**Kick-off: teleoperated 5G humanoid robot on a castor platform**

A mobile network's events team wants a life-size robot for trade fairs. An operator beside it moves arms and hands, and the robot copies them over a 5G link. It waves, shakes hands and passes small gifts to visitors. It does not have to walk. We expect to build 10 a year.

**What it must do**
- Stand at least 1.6 m from sole to crest, with a head that turns and nods.
- Follow the operator's shoulders, elbows, forearms, wrists and all ten digits.
- Reach at least 700 mm from the shoulder, and carry 0.5 kg in each hand at full reach.
- Move at 75 degrees a second or more at the shoulder and 100 at the other arm joints. A hand closes within 1 s.
- Work eight-hour fair days, indoors and dry.

**Limits**
- Rolls upright through an 800 x 2,000 mm doorway, arms hanging.
- Mass 55 kg.
- Plugs into 230 V through an IEC inlet. Everything in the figure runs on 24 V or less, from 1,000 W.

**Safety**
- Visitors stand within reach. After a stop, the arms stay where they are with their load, and a trapped person can be freed without motor power.
- Hard parts inside the elbow never close to less than 25 mm, the standard gap for a finger.
- Set up for work, it withstands a sideways push of 20 % of its weight at 1.5 m, in any arm position.

**Cost and making**
- Aim for EUR 25,000 each, parts and labour.
- The maker is a small special-machine builder. Tooling has to pay for itself within ten robots, and two fitters assemble everything with hand tools and a small press.

The designer's answer:

**What visitors and the operator load**

Copying an arm takes six axes: swing, lift and twist at the shoulder, then elbow, forearm turn and wrist. With five digits a hand and two neck axes, that is 2 x 11 + 2 = 24 drives.

Two cases size the arm. The first is the payload at full reach. It sits 90 mm past the wrist, so its lever is 310 + 283 + 90 = 683 mm, and it asks 0.5 x 9.81 x 0.683 = 3.4 N m at the shoulder. The second is a visitor who holds the hand while the shoulder pushes at its 45 N m peak: 45 / 0.683 = 66 N at the palm.

**Legs that only stand**

Driven hips and knees would add motors, mass and a balance problem for a robot that need not walk. A bare column would be cheapest, but it is no life-size figure. So each leg is a 48.3 x 3.2 steel tube between welded plates, dressed with covers.

For a sideways push, the share of its weight that the robot withstands is close to tipping line over push height. With the arms down, only the footprint helps, not ballast. The deck is 600 mm square. With the castors turned outward and locked, the line lies about 305 mm from the middle: 305 / 1,500 = 20 %. A 700 mm deck would give 24 %, but its castors would then sweep the full 800 mm of the doorway as they swivel. I keep 600, which sweeps 700.

Loaded arms held forward take the castors' 20 % below the need, so for work the robot stands on four screw-down feet. They are 350 mm from the middle on every side: 350 / 1,500 = 23 % with the arms down. Over their pads the platform is 740 mm wide, so they need not fold for the doorway, and are only screwed up off the floor. Each sits in a 9.5 mm steel arm, welded on a corner of the deck. With the whole weight on two feet, an arm carries 290 N, 78 mm out from the corner: 290 x 78 / (30 x 9.53² / 6) = 50 MPa.

A 9.5 mm steel plate between the deck's rails takes the legs' M10 bolts. It weighs 4.2 kg and keeps the centre of mass low. At 19 mm it would add another 4.2 kg to a robot that is too heavy already.

**A frame inside, thin covers outside**

Load-bearing shells would have to be thick, and would come apart at every repair. Instead a 40 mm slot profile stands on a steel pelvis plate and carries two equipment trays and a 12.7 mm aluminium shoulder beam.

The covers are sintered PA12, mostly 2.5 mm thick, and painted. Dozens of different shells at ten sets a year would never repay moulds. Printing also gives ribs, screw tunnels and clamping collars at no extra set-up. Leg and waist covers are halves with a 0.8 mm seam gap, so their screws clamp them on post or spine.

**Shoulders with a way through**

Swing and lift each get a bought 24 V actuator, 14 N m rated and 45 peak, with brake, encoder and a 17 mm hollow shaft. Solid geared motors cost less, but their leads would wrap round the moving joint. Through the swing's hollow shaft runs one 8 mm trunk lead.

The payload takes 3.4 of the 14 N m. That leaves 10.6 for the arm itself, or 3.1 kg at 350 mm. This is why the links are aluminium plates.

A milled yoke carries the lift actuator, with a 6900 bearing on the far side. An 8 mm dowel, 26 mm from the axis, stops the lift: 45 / 0.026 = 1,730 N, or 34 MPa in shear.

**Twist, between two plates**

A third 70 mm actuator does not fit between side plates 60 mm apart. A 38 mm geared motor does. Two 6806 bearings take the bending, so its gearhead only turns the arm.

Dowels, 34 mm apart, carry the lift moment from the driven ear to the twist housing: 45 / 0.034 = 1,320 N each, 52 MPa on the 6.35 mm ear. Holes from separate jigs would not line up well enough for them, so ears and housing are screwed together and reamed in one clamping. They stay a marked set, as do the twist block and its two arm plates.

**An elbow that spares fingers**

The elbow's actuator, 52 mm across, lies on the axis and fills the space where a second forearm plate would pass. One plate therefore carries the forearm. With the hand held, 22 N m bends a neck about 22 mm wide and 4.76 thick: 22,000 / (22 x 4.76² / 6) = 265 MPa. That is past the 240 MPa of 6061-T6, so this piece alone is 7075-T6, which yields above 450.

Hard parts stop 12 mm short of each side of the crook, and soft foam fills the shape. At the hard stop, 2 degrees past the 120 degree range, the shells are 24 + 43 x sin 4° = 27.0 mm apart. A stop 4 degrees past would leave only 25.5 mm, and play in it takes about 0.4.

**One small unit for wrists and neck**

Braked actuators at six more joints would strain the cost aim. One unit built from two standard servos serves both wrists and the neck, so 30 a year share the same milled pieces. One servo turns a hollow spindle through 20:30 gears. Limited to 3 N m, it gives 4.5 before losses. The other swings a folded fork.

A disc spring presses the fork on a friction lining. I estimate 0.8 N m of hold against 0.66 for a loaded hand.

**Hands that give way**

Cords from motors in the forearm would cross the wrist and need retensioning. Five linear servos in each palm leave only their leads to cross. Each pulls a first bone, and crossed steel links bend the rest. A stroke takes 16 / 23 = 0.7 s. The screws back-drive at 100 N, so a hard squeeze folds the finger instead of breaking it.

**How the pieces are made**

- Deck, brackets, trays and forks: laser-cut sheet, folded where needed.
- Arm blocks and yokes: milled 6061-T6, with most features from one or two sides.
- Shafts, stubs and bushes: turned.
- Bought: actuators, servos, bearings, supply, contactors, computer, 5G terminal, battery, castors and screw-down feet.

**Power, stopping and leads**

A cased supply and the switch box stand on the deck, so mains never enters the figure. The loads' ratings sum to 785 W. With every drive at its peak they draw 4 x 13.4 + 2 x 3.7 + 2 x 3 + 7.2 + 3 = 77 A, which the supply gives for 5 s.

Two stop buttons, one for the foot and one on the back, open two contactors in series. All eight arm brakes then shut. A held button on the back releases one arm's brakes without its motors. In a power cut the logic supply is dead, so a small 24 V battery on the front tray feeds these buttons and nothing else. It holds one arm's brakes open for 19 Wh / (0.9 A x 24 V) = 0.9 hours.

Elbow and forearm leads hang in loops from the back to the arms. They are easy to replace, but can snag, and nothing lets go before the robot tips: that need is missed. Each needs a coupling that pulls apart well before then, and goes back together by hand, because the elbow's brake release runs through it. It must part at a pull from any side, but not in the arm's own moves. Its type, its place in the loop and its pull have to be worked out and tried.

**Assembly and service**

Platform and legs arrive welded and coated. The fitters bolt on the legs and dress them, then add switch box, spine, trays and neck. Arms are built on the bench and hung between the lift ears. Trunk covers and helmet go on last. The back pack comes off with four screws, and uncovers a 128 x 250 mm window toward the boards.

**Check against the brief**

- Height of figure: met, 1,955 - 120 = 1,835 mm, with 1,600 needed.
- Doorway: met, 740 wide over the screw-down feet, and 1,955 high, for 800 x 2,000.
- Reach: met, 310 + 283 + 208 = 801 mm to the middle fingertip, against 700.
- Joints to follow: met, 24 drives.
- Payload: to be tested. The level forearm asks an estimated 4.2 N m, against 5 rated at the elbow and only 4.4 at the twist. Whether the arm's own weight stays within the 10.6 N m left at the shoulder must be measured too.
- Speed: 90 degrees a second at the shoulder, 120 or more elsewhere and 0.7 s for a hand, all by the drives' ratings; to be tested under load.
- Eight-hour days: to be tested, with the twist motor's heat first.
- Mass: missed, an estimated 59 kg, even with the thinner plate under the legs. The feet against tipping are 2 kg of it. Would you accept 59 kg?
- Supply: met, with an IEC inlet, 24 V and 785 W by the loads' ratings. Peaks above 1,000 W rely on the supply's 5 s reserve; the controller has yet to be set to cut longer ones.
- Holding after a stop: to be tested. The forearm's turn has no brake and relies on its servo's drag. If a loaded hand turns it, it needs a friction lining like the wrist's.
- Freeing a person: to be tested. The release buttons open the arms' brakes. In a power cut their battery lasts 0.9 hours for one arm, and the drives stay dead. The force to push an arm back through its gears must be measured, and that to open the fingers, which no button releases.
- Elbow gap: met. It is 27.0 mm nominal, and play in the stop takes about 0.4: 27.0 - 0.4 = 26.6 mm. That leaves 1.6 mm above the 25 for the tolerance of the two printed shells, about 0.3 each, and 0.2 of screw play in each.
- Tipping: to be tested. Both loaded arms forward take off an estimated 13 N. On its castors the robot would then withstand 579 x 305 / 1,500 - 13 = 105 N of the 116 needed, and less with castors trailing inward. So it works only on its screw-down feet, which give 579 x 350 / 1,500 - 13 = 122 N, or 21 %. That is little to spare on an estimate, so the first robot has to be pushed at 1.5 m with both loaded arms forward. The robot must be attended.
- Cost: not costed; parts and hours have to be added up against the EUR 25,000. The shared unit, standard servos and mould-free covers serve it.
- Tooling: not costed. The printed covers need none, but the two shapes of foam pad need simple moulds, the visor a bending form, and leg welds and knuckles their jigs. All this must be priced over ten robots.
- Two fitters, hand tools and a small press: not shown. The clinch nuts' press force has to be checked, and the sequence tried on the first robot.

Also open: swing and twist have no hard stops and depend on their encoders, as the neck's turn does on its servo. A sensor fault could drive them out of range, so each needs a stop, or a separate limit that cuts its power, before release. The controller also keeps a hanging hand off the thigh: the arm lifts 5 degrees before twist, forearm turn or wrist go inward. Fingertips have a few millimetres of play.

The model that follows does not have the couplings in the arms' leads yet. They must be in before any robot is released.

design.py (build123d, millimetres) builds the pieces and their assembly, and ends with product, the parts list, where each made piece names the folder of its shop programs. Its other words: bodies: what moves as one, the first standing still; joins: how the copies of a body hold; joints: a tree, each at 0 in the pose drawn; stops: copies that meet at the end of a range; loops: pins that close a linkage; couples: gears, screws, belts and cables; cables: drawn only; order: each copy with the way it comes from, and how far; show: about six seconds of the product at work; yearly: how many are made in a year; spec: the ratings, loads, sizes and flows of such a product; drives: what moves each axis; tools: tool points with their payload; tolerances: datums, sizes and fits that matter, by piece. Part 1 of 5:

FILE: design.py
"""Teleoperated 5G humanoid on a castor platform. x is forward, y to the robot's left, z up."""

import math
from collections import defaultdict
from functools import cache

from build123d import *


# ---- Shop standards
BOTH = (1, -1)
PITCH = {2: 0.4, 2.5: 0.45, 3: 0.5, 4: 0.7, 5: 0.8, 6: 1.0, 8: 1.25, 10: 1.5}
CLEAR = {2: 2.4, 3: 3.4, 4: 4.5, 5: 5.5, 6: 6.6, 8: 9, 10: 11}
COUNTERBORE = {3: (6, 3.2), 4: (7.5, 4.5), 5: (9, 5.5)}
FORMING = {2.2: (1.7, 2.6, 5), 2.9: (2.3, 3.3, 6.2), 4.2: (3.3, 4.7, 9)}  # thread-forming screw: pilot, clearance, room for its head
LEAD_IN, BEARING_SHOULDER, BEARING_FIT, PILOT_PLAY = 0.5, 2, 0.01, 0.02  # journals m5, seats M7, bearings C3; a pilot's play comes off its shaft
CLINCH = {3: (4.2, 6.3, 1.5), 4: (5.4, 7.9, 2)}  # self-clinching nuts: hole, body across, body high
RUBBER_GRIP = 0.6  # push-in grommets are so much larger than their holes
THREAD = {"pelvis": 10, "cheek": 13.5, "block": 9.5, "housing": 7.5, "twist shaft": 12, "wrist": 7, "bridge": 9, "carrier": 8}  # depths of the blind threads
WALL, SEAM, CLAM_SEAT = 2.5, 0.8, 4.5  # printed armour; the gap between halves that clamp on a post; from their seam to the screws' heads
KEY, KEYWAY, KEY_TOP, KEYWAY_TOP = 3, 3.04, 6.2, 6.4  # DIN 6885 section 3 x 3 on a 10 mm shaft, with a D10 way in the hub; heights from the axis
BEARINGS = {"6900": (10, 22, 6, 13.8, 14.4), "6804": (20, 32, 7, 23.8, 24.4), "6806": (30, 42, 7, 34.4, 35)}  # bore, outside, width, rings' inner edges

# ---- Platform
DECK, DECK_TOP, SKIRT, DECK_SHEET, DECK_BEND = 600, 120, 48, 2.28, 2.5
UNDER_DECK = DECK_TOP - DECK_SHEET
RAIL, RAIL_WALL, RAIL_LENGTH, RAIL_Y, CROSS_X, RAIL_VENT = 40, 2, 584, 185, 110, 5
CROSS_RAIL = 2 * RAIL_Y - RAIL
BALLAST = 9.53
SKIRT_IN = DECK / 2 - DECK_SHEET
BALLAST_NOTCH = 20  # round each of the supply's clinch nuts
PAD, PAD_SIZE = 9.53, SKIRT_IN - RAIL_Y - RAIL / 2  # it fills a corner, and is welded from below to the rail and to both skirts
# The robot works on screw-down feet, JACK_AT from the middle on every side and clear of the swivelling castors.
# On its castors alone, turned out toward the corners and locked, its tipping line would be 305 from the middle
JACK_AT, JACK_ARM, JACK, JACK_PAD = 350, (100, 30), (10, 125), (40, 22)  # the arm's reach over the deck, along each side, and its width; spindle; pad with its hexagon
CASTOR_AT, CASTOR_HEIGHT, CASTOR_TRAIL, CASTOR_HEAD, CASTOR_STEM = 274, 85, 38, 44, (10, 15)
WHEEL_D, WHEEL_WIDTH = 63, 26
TYPE_PLATE, TYPE_PLATE_AT = (124, 36, 2), (-229, 94)  # on the right skirt
SUPPLY_AT, SUPPLY, SUPPLY_HOLES, SUPPLY_FOOT = (-108, 0), (68, 200, 200), (60, 220), 3
CASE_AT, CASE, CASE_SHEET, CASE_LIP = (-222, 50), (150, 190, 148), 1.21, 44
CASE_HOLES, HOOD_SKIRT, HOOD_LAP, HOOD_PLAY, CASE_SCREWS = (110, 150), 20, 16, 0.5, (50, 136)
INLET, INLET_Z = (28, 12, 48), 60  # fused and switched IEC C14 socket
CASE_GLANDS, GLAND, STOP_Z = [(-35, 32), (35, 32)], 16, 105
STOP_HOLE, STOP_DEEP, BACK_STOP_Z = 22.3, 44, 1405  # emergency stops: one for the foot on the switch case, one at hand height on the back pack
RELEASE_AT, RELEASE_SUNK = (40, 1482), 1.5  # a sunk button for each arm on the back pack, which opens its brakes while it is held
# Units in the switch case: size, screw spacing, places
CONTACTORS, MINUS_BLOCK = ((44, 56, 62), 68, [(2, 5), (48, 5)]), ((40, 22, 46), 52, [(24, -54)])
CASE_WAY, CASE_WAY_D = (-42, 0), 28  # through the case's floor and the deck
CASE_BEND, CASE_BASE_HALF = 1.2, CASE[0] / 2 - CASE_SHEET
AXLE = (CASTOR_TRAIL, 0, WHEEL_D / 2 - CASTOR_HEIGHT)

# ---- Legs and trunk frame
LEG_X, LEG_Y = 15, 102
POST_D, POST_WALL, POST_WAY, POST_GROMMET = 48.3, 3.2, 30, 32
STEEL_PLATE = 9.53
FOOT_PLATE, FOOT_BOLTS, FOOT_SCREW_Y = (140, 88), (96, 48), 36
HEEL_X, HEEL_SCREW = -8, -48  # the foot shell's seam, and the heel's screw from the post
POST_TOP, POST_CAP, CAP_BOLTS = 1020, (88, 56), (66, 30)
PELVIS_PLATE, PELVIS_Z = (100, 270), POST_TOP + STEEL_PLATE
PELVIS_SCREW_Y = 58
SPINE, SPINE_X, SPINE_FOOT, SPINE_TOP, SPINE_BORES = 40, 8, PELVIS_Z + STEEL_PLATE, 1602, 28  # slot-8 profile
SLOT, SLOT_LIP, SLOT_ROOM, SLOT_DEPTH = 8.2, 4, 16, 12
BEAM, BEAM_SCREWS_Z = 12.7, (1535, 1560, 1585)
BEAM_SHAPE = [(28, 1522), (62, 1556), (132, 1642), (174.5, 1642), (174.5, 1706), (114, 1706), (114, 1678), (62, SPINE_TOP)]
TRAY, TRAY_Z, TRAY_SHEET, TRAY_SCREWS = (180, 280), 1365, 2.28, 264
# Units on the trays: size, screw spacing, places. Boards: size, hole pattern, place
CONVERTER, BATTERY = ((74, 74, 32), 86, [(45, -78)]), ((74, 74, 28), 86, [(-45, -78)])
COMPUTER, TERMINAL = ((92, 62, 28), 104, [(0, 12)]), ((112, 62, 26), 124, [(0, 86)])
CLIP_AT, CLIP_REACH, CLIP_BAND = (73, 45), 10, (10, 1.2)  # a clip holds each shoulder's trunk lead: its screw; from there to the lead; its band, wide and thick
POWER_BOARD, RAIL_BOARD, CONTROL_BOARD = ((172, 80), (162, 70), (0, -82)), ((130, 52), (120, 42), (0, -8)), ((130, 80), (120, 70), (0, 80))
BOARD, BOARD_CORNER, BOARD_HOLES, STANDOFF, STANDOFF_D = 1.6, 2, {3: 3.2, 2.2: 2.7}, 10, 4.2
# Sockets on the boards. Two have the same plug only where they have the same pins, so no lead fits a wrong rail
POWER_SOCKETS = {"plus": (36, -24), "minus": (62, -24), "6 V feed": (-62, -24), "bus": (20, 31),
                 **{name: (27 * (k - 2.5), 16) for k, name in enumerate(("left trunk", "left swing", "left elbow", "right elbow", "right swing", "right trunk"))}}
DRIVE_PLUG_PEGS = (3, 21.74, 3.18)  # a Mega-Fit header's pegs: their holes, their spacing, and their place from the pins' middle
RAIL_SOCKETS = {"inlet": (-20, -16), "left forearm": (-52, 6), "right forearm": (52, 6), "neck turn": (-10, 12), "neck nod": (10, 12), "servo bus": (32, 20)}
CONTROL_SOCKETS = {"inlet": (-43, -32), "computer": (-57, 10), "terminal": (-57, 22), "bus": (16, -33), "back stop": (-18, -34), "serial": (58, 12), "battery": (58, 0),
                   "servo bus": (38, -33), "left lamp": (-24, 33), "right lamp": (-13, 33)}
SERVO_SOCKETS = {"inlet": (0, 33), **{k: (18, 23 - 11 * k) for k in range(5)}, "turn": (6, -34), "flex": (-6, -34)}
POST_LENGTH = POST_TOP - DECK_TOP - STEEL_PLATE
SPINE_LENGTH, SPINE_CORE, SPINE_THREAD = SPINE_TOP - SPINE_FOOT, 6.8, 18

A1_X, A1_Z, A2_Y = 28, 1675, 226
ARM_FORWARD, ARM_OUT, UPPER_ARM, FOREARM = 10, 42, 310, 283
POSE = {1: (57, 38, -26, 75, 8, -2), -1: (0, 0, 0, 0, -12, 0)}
RANGES = {"swing": (-45, 150), "lift": (0, 120), "twist": (-90, 90), "elbow": (0, 120), "turn": (-90, 90), "wrist": (-45, 45)}
NECK_TURN, NECK_NOD = (30, 150), (-25, 25)  # it looks ahead at a turn of 90

# ---- Shoulder
ACTUATOR_D, ACTUATOR_LENGTH, ACTUATOR_PILOT, ACTUATOR_PCD, ACTUATOR_WAY = 70, 62, 50, 60, 17
FLANGE_D, FLANGE_OUT, FLANGE_PCD, SPIGOT_D, STUB_PRESS = 40, 12, 30, 20, 0.04
LINER, LINER_FLANGE = (15, ACTUATOR_WAY + 0.06, 80), (21, 2)  # inside, outside, long: it grips in the actuator's case, and the output turns clear round it
CHEEK, CHEEK_R, CHEEK_FOOT, CHEEK_HALF, CHEEK_SCREWS = 10, 38, 40, 31, 48
SPAN, EAR = 60, 6.35  # between the side plates of an arm link; thickness of the lift ears
CHEEK_IN = SPAN / 2 + EAR + FLANGE_OUT - CHEEK
A1_FACE = A2_Y - CHEEK_FOOT - CHEEK - FLANGE_OUT
DOWEL, DOWEL_DEPTH, PULL_DOWEL, WAY_GROMMET = 4, 7, 16, 3.5
DOWEL_M6, DOWEL_SEAT = DOWEL + 0.01, DOWEL - 0.02  # a pull dowel is m6: it locates in a plate's H7 hole, and grips in a block's undersize one
SOCKET, SOCKET_R, PLUG_OUT, PLUG_LATCH = (14, 8, 5), 28, 8, 0.4  # a drive's keyed socket for 24 V, CAN and brake release, and how far a straight plug stands out
ANGLED_PLUG, SWING_CLOCKED = (21.5, 17), 60  # an angled plug's height and its lead's; the swing actuator is turned so that its plug lies low in the hood
TRUNK_D, DRIVE_LEAD_D = 8, 6  # the one lead through the swing axis; the lead to a single drive
# Hard stops land STOP_SPARE past the range, but the bent elbow's ELBOW_SPARE, which keeps a finger's room in the crook.
# Each is a dowel in a covered arc slot: its size, its length, its radius and its angle
STOP_SPARE, ELBOW_SPARE, STOP_PLAY, LIFT_STOP, ELBOW_STOP = 4, 2, 0.4, (8, 20, 26, 180), (6, 14, 24, 150)
CAP_SCREWS, EAR_HUB, EAR_HALF, EAR_KNEE, EAR_END = [(24, -61), (46, -76)], 36, 23, -82, -151  # the ear's head is round, so its gap to the yoke never closes
WEB_HALF = CHEEK_IN + CHEEK + 3
BEAM_X = A1_X - CHEEK_FOOT - BEAM

# ---- Upper arm
GEARMOTOR, GEARMOTOR_LENGTH, GEARMOTOR_PCD, GEARMOTOR_PILOT, SHAFT_D, SHAFT_OUT = 38, 124, 32, 18, 10, 30
GEARBOX, MOTOR_END, BRAKE_END, DRIVER_WIDTH = 46, 84, 100, 32  # from the gearmotor's face; encoder and driver are in its square end
BLOCK_WIDTH, BLOCK, BLOCK_SCREWS, BLOCK_PILOT = 40, 10, 26, 2
TWIST_FACE, TWIST_SUNK, TWIST_LENGTH, TWIST_WIDTH, TWIST_SCREWS = -112, 6, 26, 48, 34
TWIST_HEAD, TWIST_HEAD_D, TWIST_BOSS, TWIST_PCD, TWIST_SET_SCREW = 3, 34, 2, 21, 13.5
TWIST_D, KEY_HOLE = BEARINGS["6806"][0], 3
TWIST_TOP, TWIST_SHAFT = TWIST_FACE - BLOCK - TWIST_SUNK, TWIST_HEAD + TWIST_LENGTH + TWIST_BOSS  # the upper bearing's face; the shaft's length
TWIST_SPACER = (TWIST_D + 0.2, TWIST_HEAD_D, TWIST_LENGTH - 2 * BEARINGS["6806"][2])  # between the inner rings
SPACER_HOLE = (4, TWIST_LENGTH + TWIST_HEAD - TWIST_SET_SCREW - BEARINGS["6806"][2])  # across, and up
HOUSING_SCREWS_Z, HOUSING_DOWELS_Z, ARM_SCREW_SPAN, ARM_DOWEL_SPAN = 12, 24, 12, 30
TWIST_BLOCK_Z = UPPER_ARM + TWIST_TOP - TWIST_LENGTH - TWIST_BOSS - BLOCK / 2  # above the elbow
ARM_PLATE, ARM_HUB, ARM_SHELL_SCREWS, ARM_WINDOW = 8, 32, [(-14, 62), (-14, 122)], (17, 72, 8, (0, 98))
ELBOW_D, ELBOW_LENGTH, ELBOW_PILOT, ELBOW_PCD, ELBOW_SOCKET = 52, 50, 22, 44, 14  # the elbow's actuator
ELBOW_FLANGE_D, ELBOW_FLANGE_PCD, ELBOW_RECESS, ELBOW_STUB_D, COUNTERSINK = 36, 28, (20, 2), 16, 6.9
EAR_SCREWS = [(ARM_OUT + s * spacing / 2, z) for spacing, z in ((BLOCK_SCREWS, TWIST_FACE - BLOCK / 2), (TWIST_SCREWS, TWIST_TOP - TWIST_LENGTH + HOUSING_SCREWS_Z)) for s in BOTH]
EAR_DOWELS = [(ARM_OUT + s * TWIST_SCREWS / 2, TWIST_TOP - TWIST_LENGTH + HOUSING_DOWELS_Z) for s in BOTH]
ARM_SCREWS, ARM_DOWELS = ([(s * spacing / 2, TWIST_BLOCK_Z) for s in BOTH] for spacing in (ARM_SCREW_SPAN, ARM_DOWEL_SPAN))

# ---- Forearm and the turn-and-flex unit that wrists and neck share
FORE_SPAN, FORE_PLATE, FORE_HALF, FORE_END = 48, 4.76, 18, -224
FORE_SHELL_SCREWS, HOLDER_SCREWS, FORE_WINDOW = [(-11, -78), (-11, -198)], [(-11, -61), (-11, -143)], (20, 50, 8, (0, -111))
BRIDGE, BRIDGE_AT, BRIDGE_SCREWS = (36, 9.53), (-1, -55), 22
SERVO, SERVO_NOSE, SERVO_TABS, SERVO_HOLES, SERVO_BOSS = (40, 20, 33), 10, (6.5, 9), (48, 10), 4
SPLINE_D, SPLINE, SPLINE_TEETH, SPLINE_DEPTH, SPLINE_PLAY = 5.76, 4, 24, 0.25, 0.04
HORN_D, HORN_PCD, HORN_OUT = 20, 14, 10.5
PINION_TEETH, WHEEL_TEETH, GEAR_TOP, GEAR_FACE, BACKLASH = 20, 30, -199, 6.5, 0.12  # module 1
GEAR_CENTRES = (PINION_TEETH + WHEEL_TEETH) / 2
TURN_FACE, SERVO_PLATE, SERVO_PLATE_SCREWS = -186, 6, 18
WRIST_TOP, WRIST_BLOCK, WRIST_SCREWS, SPINDLE_WAY, SHOULDER_D = -207, (38, 17), 26, 15, 23.5
CARRIER_TOP, CARRIER, CARRIER_SEAT, CARRIER_LEG = FORE_END - 1, (14, 19.5, 11), 10, (7.5, 15)
SPINDLE_D, SPINDLE_SLEEVE = BEARINGS["6804"][0], GEAR_TOP - CARRIER_TOP + CARRIER[2]
DOG_SCREW, DOG = (5, 10), (3.5, 2.5)  # ISO 4028 set screw, and its dog point
WRIST_RING = (SPINDLE_D + 0.2, SHOULDER_D, FORE_END - CARRIER_TOP)
WRIST_SPACER = (*WRIST_RING[:2], WRIST_BLOCK[1] - 2 * BEARINGS["6804"][2])  # between the inner rings
FLEX_FACE = CARRIER_LEG[0] + SERVO_TABS[0]
FORK_HALF, FORK_DEPTH, FORK_WIDTH, FORK_SHEET, FORK_BEND, FORK_SCREWS, PIVOT_D = FLEX_FACE + HORN_OUT, 22, 22, 2.28, 2.28, 26, 10
SERVO_BOARD, SERVO_BOARD_AT, SERVO_BOARD_HOLES = (48, 80), (-27, -99.5), (40, 72)
SERVO_PLATE_TOP = TURN_FACE + SERVO_TABS[0]
UNIT_SCREWS = [(s * spacing / 2, z) for spacing, z in ((SERVO_PLATE_SCREWS, SERVO_PLATE_TOP - SERVO_PLATE / 2), (WRIST_SCREWS, WRIST_TOP - WRIST_BLOCK[1] / 2)) for s in BOTH]
SPINDLE_NECK, SPINDLE = GEAR_TOP - WRIST_TOP, GEAR_TOP - CARRIER_TOP + CARRIER_SEAT - 0.2
SPINDLE_CROSS = GEAR_TOP - CARRIER_TOP + CARRIER_SEAT / 2
PINION_FOOT = SERVO_BOSS + 0.5
PINION_SOCKET = (SPLINE_D + SPLINE_PLAY, SERVO_BOSS + SPLINE - PINION_FOOT)  # for the standard servo's 24-tooth spline
PINION_HUB, PINION_HUB_D = TURN_FACE - GEAR_TOP - PINION_FOOT, 12
# A disc spring presses the fork's idle leg on a lining with 225 N. The 0.8 N m of friction hold a loaded hand (0.66) and the head (0.45) with no power
BRAKE_SHEET, BRAKE_SHANK, BRAKE_SCREWS, BRAKE_LOBE, BUSH_FLANGE = 3.42, 16, 17, 4.5, (13, 1.2)
LINING, THRUST_WASHER = (10.2, 22, FORK_HALF - CARRIER[1] - BRAKE_SHEET), (10.1, 24, 1)  # inside, outside, thick
DISC_SPRING, SPRING_FREE, SPRING_FITTED = (10.2, 20, 0.5), 1.15, 0.8  # DIN 2093 C 20
BUSH = LINING[2] + FORK_SHEET + THRUST_WASHER[2] + SPRING_FITTED
# The fork's edges land on two pins in the brake plate, FLEX_STOP from the axis and FLEX_SPARE past the range;
# the plate's head lands on two in the wrist block, at a radius and an angle
UNIT_PIN, FLEX_STOP, FLEX_SPARE, TURN_STOP = (3, 8), 10, 1.5, (26, 53)
UNIT_PIN_SEAT = UNIT_PIN[0] - 0.02

# ---- Hand, from the wrist axis
PALM = [(-26, -24.5), (26, -24.5), (44, -40), (45, -86), (31, -102), (6, -109), (-18, -107), (-43, -98), (-45, -62)]
PALM_DOME = [(5.5, 0.3), (11, 0.8), (14.3, 4), (15.5, 12)]  # height over the palm's middle, and inset from its rim
PALM_ROOM = [(4.5, 2.2), (10.2, 2.5), (12.7, 4.9), (13.7, 12.3)]
PALM_BULGE = 5  # the front is so much deeper than the back
FAN_Z, FAN_R, FAN = -32, 86, {"index": 22, "middle": 5, "ring": -12, "little": -29}
THUMB_AT, THUMB_ANGLE, THUMB_ROLL = (55, -54), 78, 45  # its pins are rolled so that it closes on the index finger
FINGER, THUMB = (42, 26, 23), (42, 42)
FINGER_WIDTH, FINGER_THICK, TONGUE, KNUCKLE_ROOM, FINGER_PIN, CURL = 13, 11, 6.4, 6.8, 2.5, 85
ANCHOR_PIN, FINGER_PIN_HOLE, PIVOT_HOLE = 6, FINGER_PIN - 0.02, FINGER_PIN + 0.03  # both holes are reamed: knurled pins grip in the first, and run in the second
KNUCKLE_BUSH, GLUE_GAP = 3.5, 0.1  # no reamer gets between the palm's knuckles, so a reamed bush and the anchor pin are bonded into each, on a jig
HEEL_GAP, PIN_BOSS = 0.05, 3
# A crossed link in each bone bends the next joint as far as its own. It runs from an anchor on the back of the piece before to a
# lever on the palm side of the piece after; a linear servo pulls the first bone's crank. Places are (y, z) from a joint's pin
LINK_ARM, LINK_SHEET, LINK_EYE, LINK_SHANK, LINK_SLOT, LINK_WAY, TONGUE_HUB = 5, 1.52, 2.5, 2.2, 1.9, 3, 3.2
STROKE, ROD_D, ROD_EYE, ROD_REACH = 16, 3, (2.5, 4), 58
LINEAR, LINEAR_NOSE, LINEAR_LUG, TRUNNION = (10, 22, 30), 4.5, (6, 3), (2.5, 8)  # case; from its face to the rod; rear lug, long and wide; its pin
SERVO_FOOT, FOOT_SPIGOT = 4.2, (5.05, 9)  # the servo rocks in a foot: from its seat to the pin; the spigot that is pressed into the palm
ANCHOR = (LINK_ARM * math.cos(math.radians(CURL / 2)), -LINK_ARM * math.sin(math.radians(CURL / 2)))
LEVER, CRANK = (-ANCHOR[0], ANCHOR[1]), (-STROKE / 2 / math.tan(math.radians(CURL / 2)), -STROKE / 2)
TRUNNION_AT = (CRANK[0], CRANK[1] + ROD_REACH)
FOOT_SEAT, FOOT_HOLE = (0, TRUNNION_AT[0] + SERVO_FOOT, TRUNNION_AT[1]), FOOT_SPIGOT[0] - 0.08
PALM_SCREWS, PALM_SEAT = [(-33, -66), (33, -76)], 2

# ---- Head
NOD_Z, NECK_SHEET, NECK_FOOT = 1745, 2.28, 23
NECK = [(56, 1618), (56, 1660), (51, 1684), (49, 1722)]  # radius, height
COLLAR_SCREWS, COLLAR_SEAT = [(s * 11, 1655) for s in BOTH], 25.8
EAR_AT, EAR_SEAT, EAR_D, EAR_DEEP, EAR_PCD, LENS_D, LENS = (-26, 1810), 86, 92, 20, 54, 72, 3
HEAD_FRAME_HALF, LAMP_D, LAMP_HOLES, LAMP_WAY, LAMP_SOCKET, LAMP_POST = 75, 44, 32, 8, (0, -13.5), 8
VISOR_X, VISOR_R, VISOR_SHEET, VISOR_Z, VISOR_HALF = 28, 80, 2, (1800, 1846), 68
HEAD_WAY, BEZEL_PCD, BEZEL_SEAT, VISOR_SCREW = 10, 81, 4, 64
HEAD_FRAME_Z = NOD_Z + FORK_DEPTH + FORK_SHEET

# ---- Armour. A row is a height, then the corners (x, y) of half a section from front to rear.
ANKLE = [(170, (60, 20), (38, 44), (-12, 44), (-38, 24)), (250, (60, 20), (38, 43), (-10, 43), (-35, 24)), (375, (60, 17), (37, 44), (-8, 44), (-33, 23))]
SHIN = [(310, (66, 17), (41, 51), (-9, 51), (-40, 27)), (360, (74, 18), (43, 55), (-12, 55), (-44, 28)), (480, (90, 21), (50, 61), (-14, 61), (-50, 30)), (570, (92, 22), (54, 59), (-10, 59), (-45, 29))]
KNEE = [(498, (78, 20), (48, 50), (-6, 50), (-35, 26)), (620, (82, 26), (50, 53), (-6, 53), (-35, 27)), (735, (78, 26), (48, 50), (-5, 50), (-33, 26))]
THIGH = [(680, (85, 33), (53, 57), (-9, 57), (-39, 31)), (740, (86, 35), (53, 62), (-11, 62), (-45, 33)), (860, (90, 39), (51, 71), (-20, 71), (-58, 38)), (1030, (88, 40), (48, 74), (-26, 74), (-64, 42))]
PELVIS = [(955, (80, 34), (66, 150), (-46, 150), (-70, 96)), (1020, (88, 36), (62, 166), (-50, 166), (-80, 100)), (1065, (88, 36), (58, 162), (-50, 162), (-82, 98))]
HIP = [(1066, (94, 40), (57, 161), (-50, 161), (-85, 96)), (1115, (95, 42), (56, 155), (-50, 155), (-85, 93)), (1168, (96, 44), (52, 139), (-47, 139), (-83, 86))]
CHEST_FOOT, CHEST_FRONT, CHEST_LEAN = 1169, 96, 0.07
CHEST = [(z, (CHEST_FRONT + CHEST_LEAN * (z - CHEST_FOOT), nose), (cheek, half), (hip, half), (rear, tail)) for z, nose, cheek, half, hip, rear, tail in [
    (CHEST_FOOT, 44, 50, 135, -46, -82, 84), (1280, 64, 54, 139, -48, -88, 86), (1385, 74, 58, 150, -52, -97, 92), (1500, 66, 62, 160, -56, -104, 96), (1650, 60, 64, 164, -56, -104, 96)]]
CHEST_FACETS = [((121, 52, 1520), (0.82, 0.13, 0.55)), ((121, 0, 1520), (0.85, 0, 0.53)), ((0, 70, 1636), (0, 0.38, 0.92)), ((0, 0, 1630), (0, 0, 1)), ((-104, 0, 1565), (-0.77, 0, 0.64))]
CHEST_PANEL = [(27, 7), (47, 93), (60, 216), (52, 271), (49, 343)]  # up the chest's front, from its foot
NAMEPLATE, NAMEPLATE_UP, BADGE_UP = (92, 36), 312, 52
BUCKLE = [(26, 1037), (36, 1110), (52, 1162)]
KNEE_CAP = [(5, 519), (27, 570), (34, 652), (17, 680)]
KNEE_CAP_X, KNEE_CAP_SCREWS = 100, (575, 650)
GROIN_Z, GROIN_RISE = 964, 0.32
BACK_PACK, BACK_PACK_SCREWS = [(-150, 70, 1300, 1510), (-138, 88, 1275, 1535), (-106, 92, 1268, 1542)], [(y, z) for y in (-72, 72) for z in (1290, 1520)]
BACK_WAYS, BICEPS_WAY, CUFF_WAY = [(-95, 108, 1400), (-97, 112, 1470)], (-68, 0, 158), (-63, 0, SERVO_BOARD_AT[1] + SERVO_SOCKETS["inlet"][1])  # where the arms' cables pass the shells
LOOP_D, BUSH_D, BUSH_BOSS, BUSH_PANEL, BUSH_LENGTH = 9, 19, 26, 3, 8  # the leads' plugs pass the holes; the bushes are closed on the leads afterward
FOOT = [(-66, 34, 38, 24, 50), (-40, 54, 46, 46, 58), (35, 58, 50, 49, 63), (74, 57, 52, 38, 88), (112, 54, 42, 22, 103), (160, 48, 27, 25, 58), (204, 42, 16, 33, 23)]  # x, half width, side height, half top, height
BICEPS = [(0, (36, 16), (16, 50), (-22, 50), (-42, 26)), (66, (40, 18), (18, 51), (-29, 51), (-57, 28)), (140, (48, 22), (22, 52), (-33, 52), (-66, 30)), (216, (49, 22), (22, 52), (-34, 52), (-68, 30))]
BICEPS_SPLIT, BICEPS_GROOVES, ELBOW_R, ELBOW_HALF, CROOK = 18, (100, 124, 148, 172, 196), 42, 50, 27
# Shells and plates stop SOFT short of each side of the crook, which leaves a finger 25 mm at the hard stop; foam pads fill out the shape
SOFT, PAD_LAND, PAD_RIM = 12, 75, 3  # a pad is glued on a wall that starts PAD_LAND from the elbow's axis; its rim is blunt, so that the foam fills it
CUFF = [(-288, (37, 13), (13, 40), (-16, 40), (-39, 17)), (-180, (39, 13), (11, 44.5), (-26, 44.5), (-53, 22)), (-72, (41, 13), (9, 49), (-31, 49), (-62, 25)), (-8, (42, 13), (8, 51), (-30, 51), (-58, 24))]
HATCH = [(-14, -97), (2, -79), (15, -98), (7, -262), (-5, -262)]  # on the forearm's front facets; its tip ends below the crook's pad
HELMET = [(1698, 80, 62, -45), (1730, 92, 73, -80), (1770, 107, 85, -106), (1810, 119, 91, -116), (1850, 121, 91, -116), (1890, 107, 81, -103), (1922, 80, 62, -78), (1943, 45, 35, -44), (1952, 10, 8, -10)]  # height, front, half width, rear
MASK = [(1696, (98, 12), (78, 46), (56, 56), (40, 24)), (1750, (115, 14), (84, 62), (48, 78), (30, 24)), (1800, (125, 15), (88, 67), (48, 87), (30, 24))]
CAP = [(-78, 34, 86, -16, 12), (-62, 8, 92, -8, 6), (-46, -12, 93, -6, 4), (-10, -34, 95, -2, 0), (44, -36, 94, 0, 0), (60, -33, 90, -4, 3), (69, -24, 80, -12, 12), (72, -14, 68, -22, 22)]  # x, inner side, outer side, outer shoulder, drop of the crown
CAP_FOOT, CAP_SPLIT = -91, 25
CAP_SPOTS = [(0, -80), (85, -78), (83, -22)]
HOOD_IN, HOOD_FOOT, HOOD_SCREWS = 94, 1630, [(138, A1_Z - 18), (138, A1_Z + 18)]
HIP_GROOVES, CHEST_GROOVES = (1084, 1104, 1124), [(58, 1194, 112, 1214), (64, 1222, 114, 1242), (70, 1250, 116, 1270), (82, 1352, 118, 1384), (84, 1462, 132, 1490)]
GROOVE = 1
PELVIS_GROOVES, KNEE_GROOVES = [(47, 1011, 156, 1055), (46, 993, 156, 1035)], (608, 626, 644, 662)
YOKE_SEAMS, CHEST_VENT = [(21, 6, 73, 112), (2, 12, 44, 108)], (66, 46, 83, 73)  # on the chest's upper facets, which lean back to the neck
CAP_SEAMS = [((-66, -5), (60, -5)), ((60, -5), (2, -46))]
FOOT_SEAMS = [(105, 12, 105, 30), (105, 30, 82, 42), (82, 42, 60, 50), (120, 30, 174, 34)]
CREST, CREST_HALF, CHEEK_ARM = 2.5, 24, [(8, 1804), (8, 1822), (48, 1820), (58, 1802), (50, 1790), (40, 1802)]
PANEL, PANEL_SUNK, PANEL_SLOT, PANEL_SLOTS = 3, 5, (78, 6), (265, 286)
BADGE_SUNK, PANEL_SEAMS, PANEL_SEAM = 2, [(93, 82), (244, 100)], 3  # seams across the chest panel: up, and long
INSTEP_DIMPLE = (132, 8)  # ahead, and across
HATCH_SHEET, SIDE_SEAT = 2, 3.8
# The share of each side that a section's corners take up
LEG_BLEND, SADDLE_Y = (0.16, 0.3, 0.4, 0.4), 32
TRUNK_BLEND = (0.1, 0.34, 0.35, 0.35)
ARM_BLEND, CUFF_BLEND = (0.4, 0.4, 0.35, 0.35), (0.1, 0.1, 0.35, 0.35)
# Where the shells are fixed, and where cables pass
SADDLES = {"Ankle": [275], "Shin": [440], "Knee": [612], "Thigh": [790, 920]}
HIP_SPOTS = [(s * 34, 1120) for s in BOTH]
CHEST_RIB, CHEST_SPOTS = 1195, [(s * y, z) for y, z in ((34, 1195), (134, 1400), (138, 1530)) for s in BOTH]
BACK_STAYS, STAY_D, STAY_SEAT = [(s * 56, 1580) for s in BOTH], 14, 4  # webbed tubes that fix the back shell's top to the shoulder beam
TRUNK_WAY = ((10, 36), (78, 98))  # under each hood, for the lead to the hollow shoulder
BICEPS_SPOTS = [(s * 24.5, z) for s in BOTH for z in (92, 136)]
CUFF_SPOTS = [(s * 35.5, z) for s in BOTH for z in (-100, -172)]
CUFF_SPLIT = -4
CUFF_MOUTH = (69.5, 6)  # relieved for the fork at its stops: across, and deep
RIB_WAY = (84, 56)  # cable way in the trunk's ribs: its place across, and its size
HOOD_DUCT = (52, 114, 19)
COVER_SCREWS, COVER_ROOM = 50, 27


# ======== Features that many pieces share
X, Y, Z = Vector(1, 0, 0), Vector(0, 1, 0), Vector(0, 0, 1)
ABOVE, BELOW = (Align.CENTER, Align.CENTER, Align.MIN), (Align.CENTER, Align.CENTER, Align.MAX)
SIDE = Plane(origin=(0, 0, 0), x_dir=X, z_dir=-Y)
CUT, KEEP = Mode.SUBTRACT, Mode.INTERSECT


def at(point, way=Z, across=None):
    """A place whose z points along way."""
    way = Vector(way)
    return Plane(point, x_dir=across or (X if abs(way.normalized().X) < 0.9 else Y), z_dir=way).location


def polar(r, angle):
    return r * math.cos(math.radians(angle)), r * math.sin(math.radians(angle))


def circle_of(pcd, count, start=0, z=0):
    return [(*polar(pcd / 2, start + 360 * k / count), z) for k in range(count)]


def corners_of(size, centre=(0, 0), z=0):
    return [(centre[0] + a * size[0] / 2, centre[1] + b * size[1] / 2, z) for a in BOTH for b in BOTH]


def six_of(size, centre=(0, 0), z=0):
    return [(centre[0] + a * size[0] / 2, centre[1] + b * size[1] / 2, z) for a in (-1, 0, 1) for b in BOTH]


def symmetric(half):
    return [*half, *((-u, v) for u, v in reversed(half))]


def boss(points, way, d, length, mode=Mode.ADD):
    with Locations(*(at(p, way) for p in points)):
        Cylinder(d / 2, length, align=ABOVE, mode=mode)


def bore(points, way, d, depth):
    boss(points, way, d, depth, CUT)


def tapped(points, way, m, depth):
    """A blind thread; its core hole goes three pitches deeper."""
    bore(points, way, m, depth)
    bore(points, way, round(m - PITCH[m], 1), depth + 3 * PITCH[m])


def counterbored(points, way, m, depth):
    bore(points, way, CLEAR[m], depth)
    bore(points, way, *COUNTERBORE[m])


def lead_in(points, way, d):
    with Locations(*(at(p, way) for p in points)):
        Cone(d / 2 + LEAD_IN, d / 2, LEAD_IN, align=ABOVE, mode=CUT)


def seat(point, way, d, depth):
    bore([point], way, d, depth)
    lead_in([point], way, d)


def bearing_seat(point, way, bearing, sunk=0):
    _, outside, width, *_ = BEARINGS[bearing]
    seat(point, way, outside - BEARING_FIT, sunk + width)
    bore([point], way, outside - 2 * BEARING_SHOULDER, 2 * width + 6)


def block(xs, ys, zs, mode=Mode.ADD):
    with Locations(tuple(sum(v) / 2 for v in (xs, ys, zs))):
        Box(*(abs(b - a) for a, b in (xs, ys, zs)), mode=mode)


def outline(corners, radius=0):
    with BuildSketch() as sketch:
        area = sum(a[0] * b[1] - b[0] * a[1] for a, b in zip(corners, [*corners[1:], corners[0]]))
        Polygon(*(corners if area > 0 else corners[::-1]), align=None)
        if radius:
            fillet(sketch.vertices(), radius)
    return sketch.sketch


def prism(plane, shape, low, high, mode=Mode.ADD):
    """A sketch on a plane, drawn out from low to high along the plane's normal."""
    extrude(plane.offset(low) * shape, amount=high - low, dir=plane.z_dir, mode=mode)


def rounded(width, height, radius, centre=(0, 0)):
    with BuildSketch() as sketch, Locations(centre):
        RectangleRounded(width, height, radius)
    return sketch.sketch


def turned(profile, mode=Mode.ADD, about=Axis.Z):
    """A half section (radius, z) turned about the axis."""
    revolve(SIDE * outline(profile), about, mode=mode)


def belt(circles):
    """The outline that a cord takes round circles (x, y, radius), given anticlockwise."""
    leaves = []
    for (x0, y0, r0), (x1, y1, r1) in zip(circles, [*circles[1:], circles[0]]):
        leaves.append(math.degrees(math.atan2(y1 - y0, x1 - x0) - math.acos((r0 - r1) / math.hypot(x1 - x0, y1 - y0))))
    edges = []
    for k, (x, y, r) in enumerate(circles):
        start, sweep = leaves[k - 1], (leaves[k] - leaves[k - 1]) % 360
        a, m, b = (Vector(x, y) + Vector(polar(r, start + sweep * t)) for t in (0, 0.5, 1))
        nx, ny, nr = circles[(k + 1) % len(circles)]
        edges += [Edge.make_three_point_arc(a, m, b), Edge.make_line(b, Vector(nx, ny) + Vector(polar(nr, leaves[k])))]
    return Face(Wire(edges))


def stop_slot(stop, span, spare=STOP_SPARE):
    """The arc that a stop's dowel sweeps in the piece that turns through span; spare: how far past the span's upper end it lands."""
    d, _, r, angle = stop
    with BuildSketch() as sketch:
        with BuildLine() as path:
            CenterArc((0, 0), r, angle - span[1] - spare, span[1] - span[0] + spare + STOP_SPARE)
        SlotArc(path.wire(), d + STOP_PLAY)
    return sketch.sketch


def keyed_bore(low, high):
    bore([(0, 0, low)], Z, SHAFT_D, high - low)
    prism(Plane.XY, outline([(0, -KEYWAY / 2), (KEYWAY_TOP, -KEYWAY / 2), (KEYWAY_TOP, KEYWAY / 2), (0, KEYWAY / 2)]), low, high, CUT)


def flank(module, teeth, r, backlash):
    """Half the angle that an involute tooth takes up at radius r."""
    pitch, involute = module * teeth / 2, lambda a: math.tan(a) - a
    base = pitch * math.cos(math.radians(20))
    return math.degrees((math.pi * module / 2 - backlash) / (2 * pitch) + involute(math.radians(20)) - involute(math.acos(base / max(r, base))))


def spur_gear(teeth):
    """Module 1, a tooth on +x."""
    radii = [teeth / 2 - 1.25, max(teeth / 2 * math.cos(math.radians(20)), teeth / 2 - 0.9), teeth / 2 + 0.1, teeth / 2 + 1]
    edges = []
    for k in range(teeth):
        up, down, next_up = ([polar(r, 360 * j / teeth + s * flank(1, teeth, r, BACKLASH)) for r in radii] for j, s in ((k, -1), (k, 1), (k + 1, -1)))
        edges += [Edge.make_line(up[0], up[1]), Edge.make_three_point_arc(*up[1:]), Edge.make_line(up[3], down[3]),
                  Edge.make_three_point_arc(*down[:0:-1]), Edge.make_line(down[1], down[0]), Edge.make_line(down[0], next_up[0])]
    return Face(Wire(edges))


def serration(d, teeth):
    """A servo's spline; d is over the tips."""
    return [polar(d / 2 - SPLINE_DEPTH * (k % 2), 180 * k / teeth) for k in range(2 * teeth)]


def bent(path, sheet, radius):
    """The section of a bent sheet: path is its inner face, and turns left by right angles."""
    points = [Vector(p) for p in path]
    outward = [(b - a).normalized().cross(Z) for a, b in zip(points, points[1:])]
    shifts = [outward[0], *(a + b for a, b in zip(outward, outward[1:])), outward[-1]]
    outer = [p + s * sheet for p, s in zip(points, shifts)]
    with BuildSketch() as sketch:
        add(outline([(p.X, p.Y) for p in outer + points[::-1]]))
        for line, r in ((outer, radius + sheet), (points, radius)):
            fillet([v for v in sketch.vertices() if any((Vector(v) - p).length < 1e-6 for p in line[1:-1])], r)
    return sketch.sketch


# ======== Sculpted bodies
def blended(corners, blend, z=0):
    """A closed section through corners. blend: the share of each side that a corner takes up; None for one smooth curve."""
    points = [Vector(x, y, z) for x, y in corners]
    if blend is None:
        return Wire([Edge.make_spline(points, periodic=True, parameters=list(range(len(points) + 1)))])
    shares = blend if isinstance(blend, list) else [blend] * len(points)
    arcs = [(p + (points[k - 1] - p) * s, p, p + (points[(k + 1) % len(points)] - p) * s) for k, (p, s) in enumerate(zip(points, shares))]
    return Wire([e for a, b in zip(arcs, [*arcs[1:], arcs[0]]) for e in (Edge.make_bezier(*a), Edge.make_line(a[2], b[0]))])


def even(rows, count):
    """Rows of numbers at even steps, on curves that pass through the given ones and never overshoot."""
    steps = [math.hypot(b[0] - a[0], max(abs(v - u) for u, v in zip(a[1:], b[1:]))) for a, b in zip(rows, rows[1:])]
    rates = [[(v - u) / h for u, v in zip(a, b)] for a, b, h in zip(rows, rows[1:], steps)]
    slopes = [rates[0], *([2 * p * q / (p + q) if p * q > 0 else 0 for p, q in zip(a, b)] for a, b in zip(rates, rates[1:])), rates[-1]]
    out = []
    for i in range(count):
        s, k = i * sum(steps) / (count - 1), 0
        while k < len(steps) - 1 and s > steps[k]:
            s, k = s - steps[k], k + 1
        t, h = s / steps[k], steps[k]
        out.append([(1 + 2 * t) * (1 - t) ** 2 * a + t * (1 - t) ** 2 * h * p + t * t * (3 - 2 * t) * b + t * t * (t - 1) * h * q for a, b, p, q in zip(rows[k], rows[k + 1], slopes[k], slopes[k + 1])])
    return out


def inset(corners, by):
    """An anticlockwise outline with every side moved inward."""
    points, out = [Vector(p) for p in corners], []
    for k, p in enumerate(points):
        a, b = (Z.cross(d.normalized()) for d in (p - points[k - 1], points[(k + 1) % len(points)] - p))
        q = p + (a + b) * (by / (1 + a.dot(b)))
        out.append((q.X, q.Y))
    return out


def hull(rows, blend, wall=0, ruled=False, ends=(-1, 1), plane=Plane.XY):
    """A body lofted through rows, the same on both sides of y = 0. With wall: the room inside it, whose ends are moved by ends."""
    flat = [[z, *(v for corner in corners for v in corner)] for z, *corners in rows]
    flat, wires = flat if ruled else even(flat, 7), []
    for k, (z, *values) in enumerate(flat):
        half = list(zip(values[::2], values[1::2]))
        corners = half + [(x, -y) for x, y in reversed(half)]
        z += bool(wall) * (ends[0] if k == 0 else ends[1] if k == len(flat) - 1 else 0)
        wires.append(plane * blended(inset(corners, wall) if wall else corners, [*blend, *reversed(blend)], z))
    return Solid.make_loft(wires, ruled)


def half_of(whole, x, side, gap=SEAM):
    """The front (1) or rear (-1) half of a shell."""
    with BuildPart() as part:
        add(whole)
        split(bisect_by=Plane.YZ.offset(x + side * gap / 2), keep=Keep.TOP if side > 0 else Keep.BOTTOM)
    return part.part


def clamshell_bosses(x, spots, screw, ahead=150):
    """Cut from a shell's room: the bosses that join its halves."""
    bore([(x + ahead, y, z) for y, z in spots], -X, FORMING[screw][2] + 3.2, 300)


def clamshell_holes(x, spots, screw):
    pilot, clear, head = FORMING[screw]
    bore([(x, y, z) for y, z in spots], X, pilot, 6 * screw - 8)
    bore([(x, y, z) for y, z in spots], -X, clear, CLAM_SEAT + 1)
    bore([(x - CLAM_SEAT, y, z) for y, z in spots], -X, head, 200)


def cable_way(points, deep=5):
    """A flat panel for a strain relief bush, facing the rear."""
    boss(points, X, BUSH_BOSS, deep)
    bore(points, X, BUSH_D, deep + 4)
    bore([Vector(p) + X * BUSH_PANEL for p in points], X, BUSH_D + 3, deep)


def score(cores, plane, lines, low, high, width=6):
    """Grooves in a shell, along lines that are drawn on a plane. They go down to the cores."""
    with BuildPart() as slabs:
        for a, b in lines:
            prism(plane, belt([(*a, width / 2), (*b, width / 2)]), low, high)
        for core in cores:
            add(core, mode=CUT)
    add(slabs.part, mode=CUT)


def both_sides(lines):
    return [((s * a, b), (s * c, d)) for s in BOTH for a, b, c, d in lines]


def mirrored(shape):
    with BuildPart() as part:
        add(shape)
        mirror(about=Plane.XZ, mode=Mode.REPLACE)
    return part.part


# ======== Leg armour: half shells whose saddles clamp on the post


def saddle_spots(name):
    return [(s * SADDLE_Y, z) for z in SADDLES[name] for s in BOTH]


def leg_shell(name, rows):
    with BuildPart() as room:
        add(hull(rows, LEG_BLEND, WALL))
        for z in SADDLES[name]:
            block((-100, 120), (-100, 100), (z - 1.5, z + 1.5), CUT)
            bore([(LEG_X, 0, z - 15)], Z, POST_D + 7, 30)
        clamshell_bosses(LEG_X, saddle_spots(name), 4.2, 19)
    with BuildPart() as part:
        add(hull(rows, LEG_BLEND))
        add(room.part, mode=CUT)
        bore([(LEG_X, 0, 0)], Z, POST_D, POST_TOP)
        clamshell_holes(LEG_X, saddle_spots(name), 4.2)
    return part.part


def groin(gap):
    """All below the V on which pelvis and thighs meet."""
    return outline(symmetric([(200, 600), (200, GROIN_Z + gap + 200 * GROIN_RISE), (0.5, GROIN_Z + gap)]))


@cache
def ankle():
    return leg_shell("Ankle", ANKLE)


@cache
def shin():
    with BuildPart() as part:
        add(leg_shell("Shin", SHIN))
        prism(SIDE, outline([(-70, 340), (0, 317), (110, 320), (110, 561), (2, 557), (-70, 500)], 10), -80, 80, KEEP)
        prism(Plane.YZ, outline(symmetric([(6, 505), (60, 590)]), 4), 45, 120, CUT)
        prism(Plane.YZ, outline(symmetric([(50, 300), (24, 357)]), 6), 35, 120, CUT)
    return part.part

@cache
def knee():
    shield = symmetric(KNEE_CAP)
    with BuildPart() as part:
        add(leg_shell("Knee", KNEE))
        prism(Plane.YZ, outline(shield, 4), 70, KNEE_CAP_X)
        prism(Plane.YZ, outline(inset(shield, 3), 1), 60, KNEE_CAP_X - 3, CUT)
        bore([(KNEE_CAP_X, 0, z) for z in KNEE_CAP_SCREWS], -X, FORMING[2.9][1], 4)
        with BuildPart(mode=Mode.PRIVATE) as neck:
            prism(Plane.YZ, outline(inset(shield, GROOVE), 3), 50, KNEE_CAP_X)
        score([hull(KNEE, LEG_BLEND, GROOVE), neck.part], Plane.YZ, [((-60, z), (60, z)) for z in KNEE_GROOVES], 58, KNEE_CAP_X - 3, 8)
        for s in BOTH:  # the hinge caps of a knee that does not bend
            boss([(24, s * 51.5, 640)], Y * s, 52, 4)
            bore([(24, s * 54, 640)], Y * s, 36, 3)
    return part.part


@cache
def thigh():
    with BuildPart() as part:
        add(leg_shell("Thigh", THIGH))
        prism(SIDE, outline([(-80, 670), (110, 670), (110, 686), (72, 687), (44, 723), (-80, 714)]), -90, 90, CUT)
        prism(Plane.YZ, Pos(-LEG_Y, 0) * groin(-1.5), -100, 120, KEEP)
    return part.part


def make_ankle_front(): return half_of(ankle(), LEG_X, 1)
def make_ankle_rear(): return half_of(ankle(), LEG_X, -1)
def make_shin_front(): return half_of(shin(), LEG_X, 1)
def make_shin_rear(): return half_of(shin(), LEG_X, -1)
def make_knee_front(): return half_of(knee(), LEG_X, 1)
def make_knee_rear(): return half_of(knee(), LEG_X, -1)
def make_left_thigh_front(): return half_of(thigh(), LEG_X, 1)
def make_left_thigh_rear(): return half_of(thigh(), LEG_X, -1)
def make_right_thigh_front(): return mirrored(make_left_thigh_front())
def make_right_thigh_rear(): return mirrored(make_left_thigh_rear())


def make_knee_cap():
    shield, crest = symmetric(KNEE_CAP), symmetric([(2, 545), (9, 578), (14, 648), (8, 668)])
    with BuildPart() as part:
        add(Solid.make_loft([Plane.YZ * blended(c, 0.15, KNEE_CAP_X + x) for c, x in ((shield, 0), (shield, 3), (crest, 15))], True))
        bore([(KNEE_CAP_X, 0, z) for z in KNEE_CAP_SCREWS], X, FORMING[2.9][0], 8.5)
    return part.part


@cache
def foot():
    along = Plane((0, 0, DECK_TOP), x_dir=Z, z_dir=X)
    rows = [(x, (height, top), (side, half - 4), (-12, half + 1)) for x, half, side, top, height in FOOT]
    plate_top, blend = DECK_TOP + STEEL_PLATE, (0.14, 0.14, 0.05)
    opening = [(62, 21), (39, 46), (-13, 46), (-40, 25)]
    with BuildPart() as room:
        add(hull(rows, blend, 3, True, (3, -3), along))
        for s in BOTH:  # tabs on the foot plate
            block((LEG_X - 8, LEG_X + 8), (s * (FOOT_SCREW_Y - 6), s * 70), (plate_top, plate_top + 4), CUT)
        block((FOOT[0][0], LEG_X + HEEL_SCREW + 7), (-8, 8), (plate_top, plate_top + 4), CUT)
    with BuildPart() as part:
        add(hull(rows, blend, 0, True, plane=along))
        prism(Plane.XY, outline([(y, x) for x, y in symmetric([(37, -68), (57, -41), (61, 35), (57, 112), (44, 206)])], 6), DECK_TOP, DECK_TOP + 9)  # welt
        prism(SIDE, outline([(64, 205), (64, 231), (104, 224), (104, 219)]), -11, 11)  # tongue
        add(room.part, mode=CUT)
        split(bisect_by=Plane.XY.offset(DECK_TOP + 0.5))
        prism(Plane.XY, Face(blended(opening + [(x, -y) for x, y in opening[::-1]], 0.12)), 150, 260, CUT)
        score([hull(rows, blend, GROOVE, True, plane=along)], Plane.XY, [((a, s * b), (c, s * d)) for s in BOTH for a, b, c, d in FOOT_SEAMS], 150, 230, 3)
        with BuildPart(mode=CUT):
            boss([(INSTEP_DIMPLE[0], 0, 150)], Z, INSTEP_DIMPLE[1], 80)
            add(hull(rows, blend, GROOVE, True, plane=along), mode=CUT)
        prism(SIDE, outline([(182, 157.5), (186, 154.3), (188, 165), (184, 165)]), -24, 24, CUT)  # toe crease
        bore([(LEG_X + x, y, plate_top) for x, y, _ in foot_screws()], Z, CLEAR[4], 5)
    return part.part


def foot_screws(z=0): return [(0, FOOT_SCREW_Y, z), (0, -FOOT_SCREW_Y, z), (HEEL_SCREW, 0, z)]
def make_foot_shell(): return half_of(foot(), HEEL_X, 1)
def make_heel_shell(): return half_of(foot(), HEEL_X, -1)


# ======== Trunk armour
PANEL_PLANE = Plane((CHEST_FRONT, 0, CHEST_FOOT), x_dir=Y, z_dir=(1, 0, -CHEST_LEAN))
BADGE_PLANE = Plane(CHEST_FACETS[1][0], x_dir=Y, z_dir=CHEST_FACETS[1][1])


def spine_saddle(z):
    """Cut from a shell's room: a rib that grips the spine."""
    block((-150, 150), (-200, 200), (z - 1.5, z + 1.5), CUT)
    block((SPINE_X - 24, SPINE_X + 24), (-30, 30), (z - 12, z + 12), CUT)


def spine_way(z):
    block((SPINE_X - SPINE / 2, SPINE_X + SPINE / 2), (-SPINE / 2 - 0.2, SPINE / 2 + 0.2), (z - 13, z + 13), CUT)
    bore([(SPINE_X, s * RIB_WAY[0], z - 2) for s in BOTH], Z, RIB_WAY[1], 4)


@cache
def pelvis():
    z, edges = PELVIS_Z + STEEL_PLATE / 2, [(LEG_X + s * PELVIS_PLATE[0] / 2, s) for s in BOTH]
    with BuildPart() as room:
        add(hull(PELVIS, TRUNK_BLEND, WALL))
        for x, s in edges:
            bore([(x, t * PELVIS_SCREW_Y, z) for t in BOTH], X * s, 13, 80)
    with BuildPart() as part:
        add(hull(PELVIS, TRUNK_BLEND))
        add(room.part, mode=CUT)
        prism(Plane.YZ, groin(0), -120, 120, CUT)
        for x, s in edges:
            bore([(x, t * PELVIS_SCREW_Y, z) for t in BOTH], X * s, CLEAR[4], 5)
            bore([(x + s * 4, t * PELVIS_SCREW_Y, z) for t in BOTH], X * s, 8.5, 80)
    return part.part


@cache
def hip():
    with BuildPart() as room:
        add(hull(HIP, TRUNK_BLEND, WALL))
        spine_saddle(HIP_SPOTS[0][1])
        clamshell_bosses(SPINE_X, HIP_SPOTS, 4.2, 19)
    with BuildPart() as part:
        add(hull(HIP, TRUNK_BLEND))
        buckle = symmetric(BUCKLE)
        add(Solid.make_loft([Plane.YZ * blended(c, 0.08, x) for c, x in ((buckle, 90), (buckle, 98), (inset(buckle, 6), 105))], True))
        add(room.part, mode=CUT)
        spine_way(HIP_SPOTS[0][1])
        clamshell_holes(SPINE_X, HIP_SPOTS, 4.2)
        score([hull(HIP, TRUNK_BLEND, GROOVE)], Plane.YZ, both_sides([(58, z, 128, z + 22) for z in HIP_GROOVES]), 30, 120)
    return part.part


def chest_body(wall):
    with BuildPart() as part:
        add(hull(CHEST, TRUNK_BLEND, wall))
        for (x, y, z), (a, b, c) in CHEST_FACETS:
            for s in BOTH if b else (1,):
                split(bisect_by=Plane((x, s * y, z), z_dir=(a, s * b, c)).offset(-wall), keep=Keep.BOTTOM)
    return part.part


def back_stays(out=0): return [(BEAM_X - out, y, z) for y, z in BACK_STAYS]


@cache
def chest():
    panel, pack_x = symmetric(CHEST_PANEL), BACK_PACK[-1][0]
    with BuildPart() as room:
        add(chest_body(3))
        spine_saddle(CHEST_RIB)
        clamshell_bosses(SPINE_X, CHEST_SPOTS[:2], 4.2, 19)
        clamshell_bosses(SPINE_X, CHEST_SPOTS[2:], 4.2)
        prism(PANEL_PLANE, outline(inset(panel, -3)), -PANEL_SUNK - WALL, 5, CUT)
        prism(BADGE_PLANE, outline([(-47, 0), (47, 0), (47, 108), (-47, 108)]), -BADGE_SUNK - WALL, 5, CUT)
        bore([(-82, y, z) for y, z in BACK_PACK_SCREWS], -X, 10, 40)
        bore(back_stays(), -X, STAY_D, 100)
        for y, z in BACK_STAYS:
            block((BEAM_X - 100, BEAM_X - 3), (y - 1.5, y + 1.5), (z, CHEST[-1][0]), CUT)
    with BuildPart() as part:
        add(chest_body(0))
        _, half, low, high = BACK_PACK[-1]
        prism(Plane.YZ, rounded(2 * half, high - low, 24, (0, (low + high) / 2)), pack_x, -84)
        add(room.part, mode=CUT)
        prism(Plane.YZ, rounded(2 * half - 56, high - low - 24, 16, (0, (low + high) / 2)), pack_x - 1, -78, CUT)
        bore([(pack_x, y, z) for y, z in BACK_PACK_SCREWS], X, FORMING[4.2][0], 15)
        prism(PANEL_PLANE, outline(panel, 5), -PANEL_SUNK, 5, CUT)
        prism(BADGE_PLANE, outline([(-44, 4), (44, 4), (42, 105), (-42, 105)], 4), -BADGE_SUNK, 5, CUT)
        spine_way(CHEST_RIB)
        clamshell_holes(SPINE_X, CHEST_SPOTS, 4.2)
        bore([(SPINE_X, 0, 1612)], Z, 2 * NECK[0][0] + 2, 40)
        block((SPINE_X - SPINE / 2 - BEAM - 2, SPINE_X + 8), (-120, 120), (1590, 1650), CUT)  # for the shoulder beam and the cables
        bore(back_stays(), -X, CLEAR[4], STAY_SEAT)
        bore(back_stays(STAY_SEAT), -X, 8.5, 100)
        for s in BOTH:
            block(TRUNK_WAY[0], [s * y for y in TRUNK_WAY[1]], (1590, 1650), CUT)
            cable_way([(x, s * y, z) for x, y, z in BACK_WAYS], 19)
    return part.part


def make_pelvis_rear(): return half_of(pelvis(), SPINE_X, -1)
def make_hip_front(): return half_of(hip(), SPINE_X, 1)
def make_hip_rear(): return half_of(hip(), SPINE_X, -1)
def make_back_shell(): return half_of(chest(), SPINE_X, -1)


def make_pelvis_front():
    with BuildPart() as part:
        add(half_of(pelvis(), SPINE_X, 1))
        score([hull(PELVIS, TRUNK_BLEND, GROOVE)], Plane.YZ, both_sides(PELVIS_GROOVES), 20, 120, 4)
    return part.part


def make_chest_shell():
    with BuildPart() as part:
        add(half_of(chest(), SPINE_X, 1))
        score([hull(CHEST, TRUNK_BLEND, GROOVE)], Plane.YZ, both_sides(CHEST_GROOVES), 30, 140)
        (x, y, z), (a, b, c) = CHEST_FACETS[0]
        for s in BOTH:
            facet = Plane((x, s * y, z), x_dir=(-b * s, a, 0), z_dir=(a, s * b, c))
            for (u0, v0, u1, v1), width, deep in [*((line, 3, GROOVE) for line in YOKE_SEAMS), (CHEST_VENT, 7, 5)]:
                prism(facet, belt([(s * u0, v0, width / 2), (s * u1, v1, width / 2)]), -deep, 5, CUT)
        low, high = PANEL_SLOTS  # a window behind the panel's vents
        prism(PANEL_PLANE, rounded(PANEL_SLOT[0] + 10, high - low + 20, 4, (0, (low + high) / 2)), -PANEL_SUNK - WALL - 1, 0, CUT)
    return part.part


def make_chest_panel():
    with BuildPart() as part:
        extrude(outline(inset(symmetric(CHEST_PANEL), 0.4), 5), PANEL)
        for up in PANEL_SLOTS:
            prism(Plane.XY, rounded(*PANEL_SLOT, 2, (0, up)), 0, PANEL, CUT)
        for up, length in PANEL_SEAMS:  # they stop short of the edges, so the panel is one piece
            prism(Plane.XY, rounded(length, PANEL_SEAM, 1, (0, up)), 0, PANEL, CUT)
    return part.part


def make_nameplate():
    with BuildPart() as part:
        extrude(rounded(*NAMEPLATE, 2), PANEL)
    return part.part


def make_lens():
    with BuildPart() as part:
        Cylinder(LENS_D / 2, LENS, align=ABOVE)
    return part.part


def make_back_pack():
    def body(wall):
        ends = (wall, 0, bool(wall))
        return Solid.make_loft([(Plane.YZ.offset(x + end) * rounded(2 * (half - wall), high - low - 2 * wall, 24 - wall, (0, (low + high) / 2))).wire() for (x, half, low, high), end in zip(BACK_PACK, ends)], True)
    x = BACK_PACK[-1][0]
    with BuildPart() as room:
        add(body(3))
        bore([(x, y, z) for y, z in BACK_PACK_SCREWS], -X, 13, 60)
    with BuildPart() as part:
        add(body(0))
        add(room.part, mode=CUT)
        bore([(x, y, z) for y, z in BACK_PACK_SCREWS], -X, FORMING[4.2][1], 5)
        bore([(x - 4, y, z) for y, z in BACK_PACK_SCREWS], -X, FORMING[4.2][2], 60)
        bore([(BACK_PACK[0][0], y, z) for y, z in ((0, BACK_STOP_Z), *symmetric([RELEASE_AT]))], X, STOP_HOLE, 4)
        for z in (1311, 1325, 1339, 1353, 1443, 1457):  # vents
            prism(Plane.YZ, rounded(100, 5, 2, (0, z)), -155, -140, CUT)
    return part.part
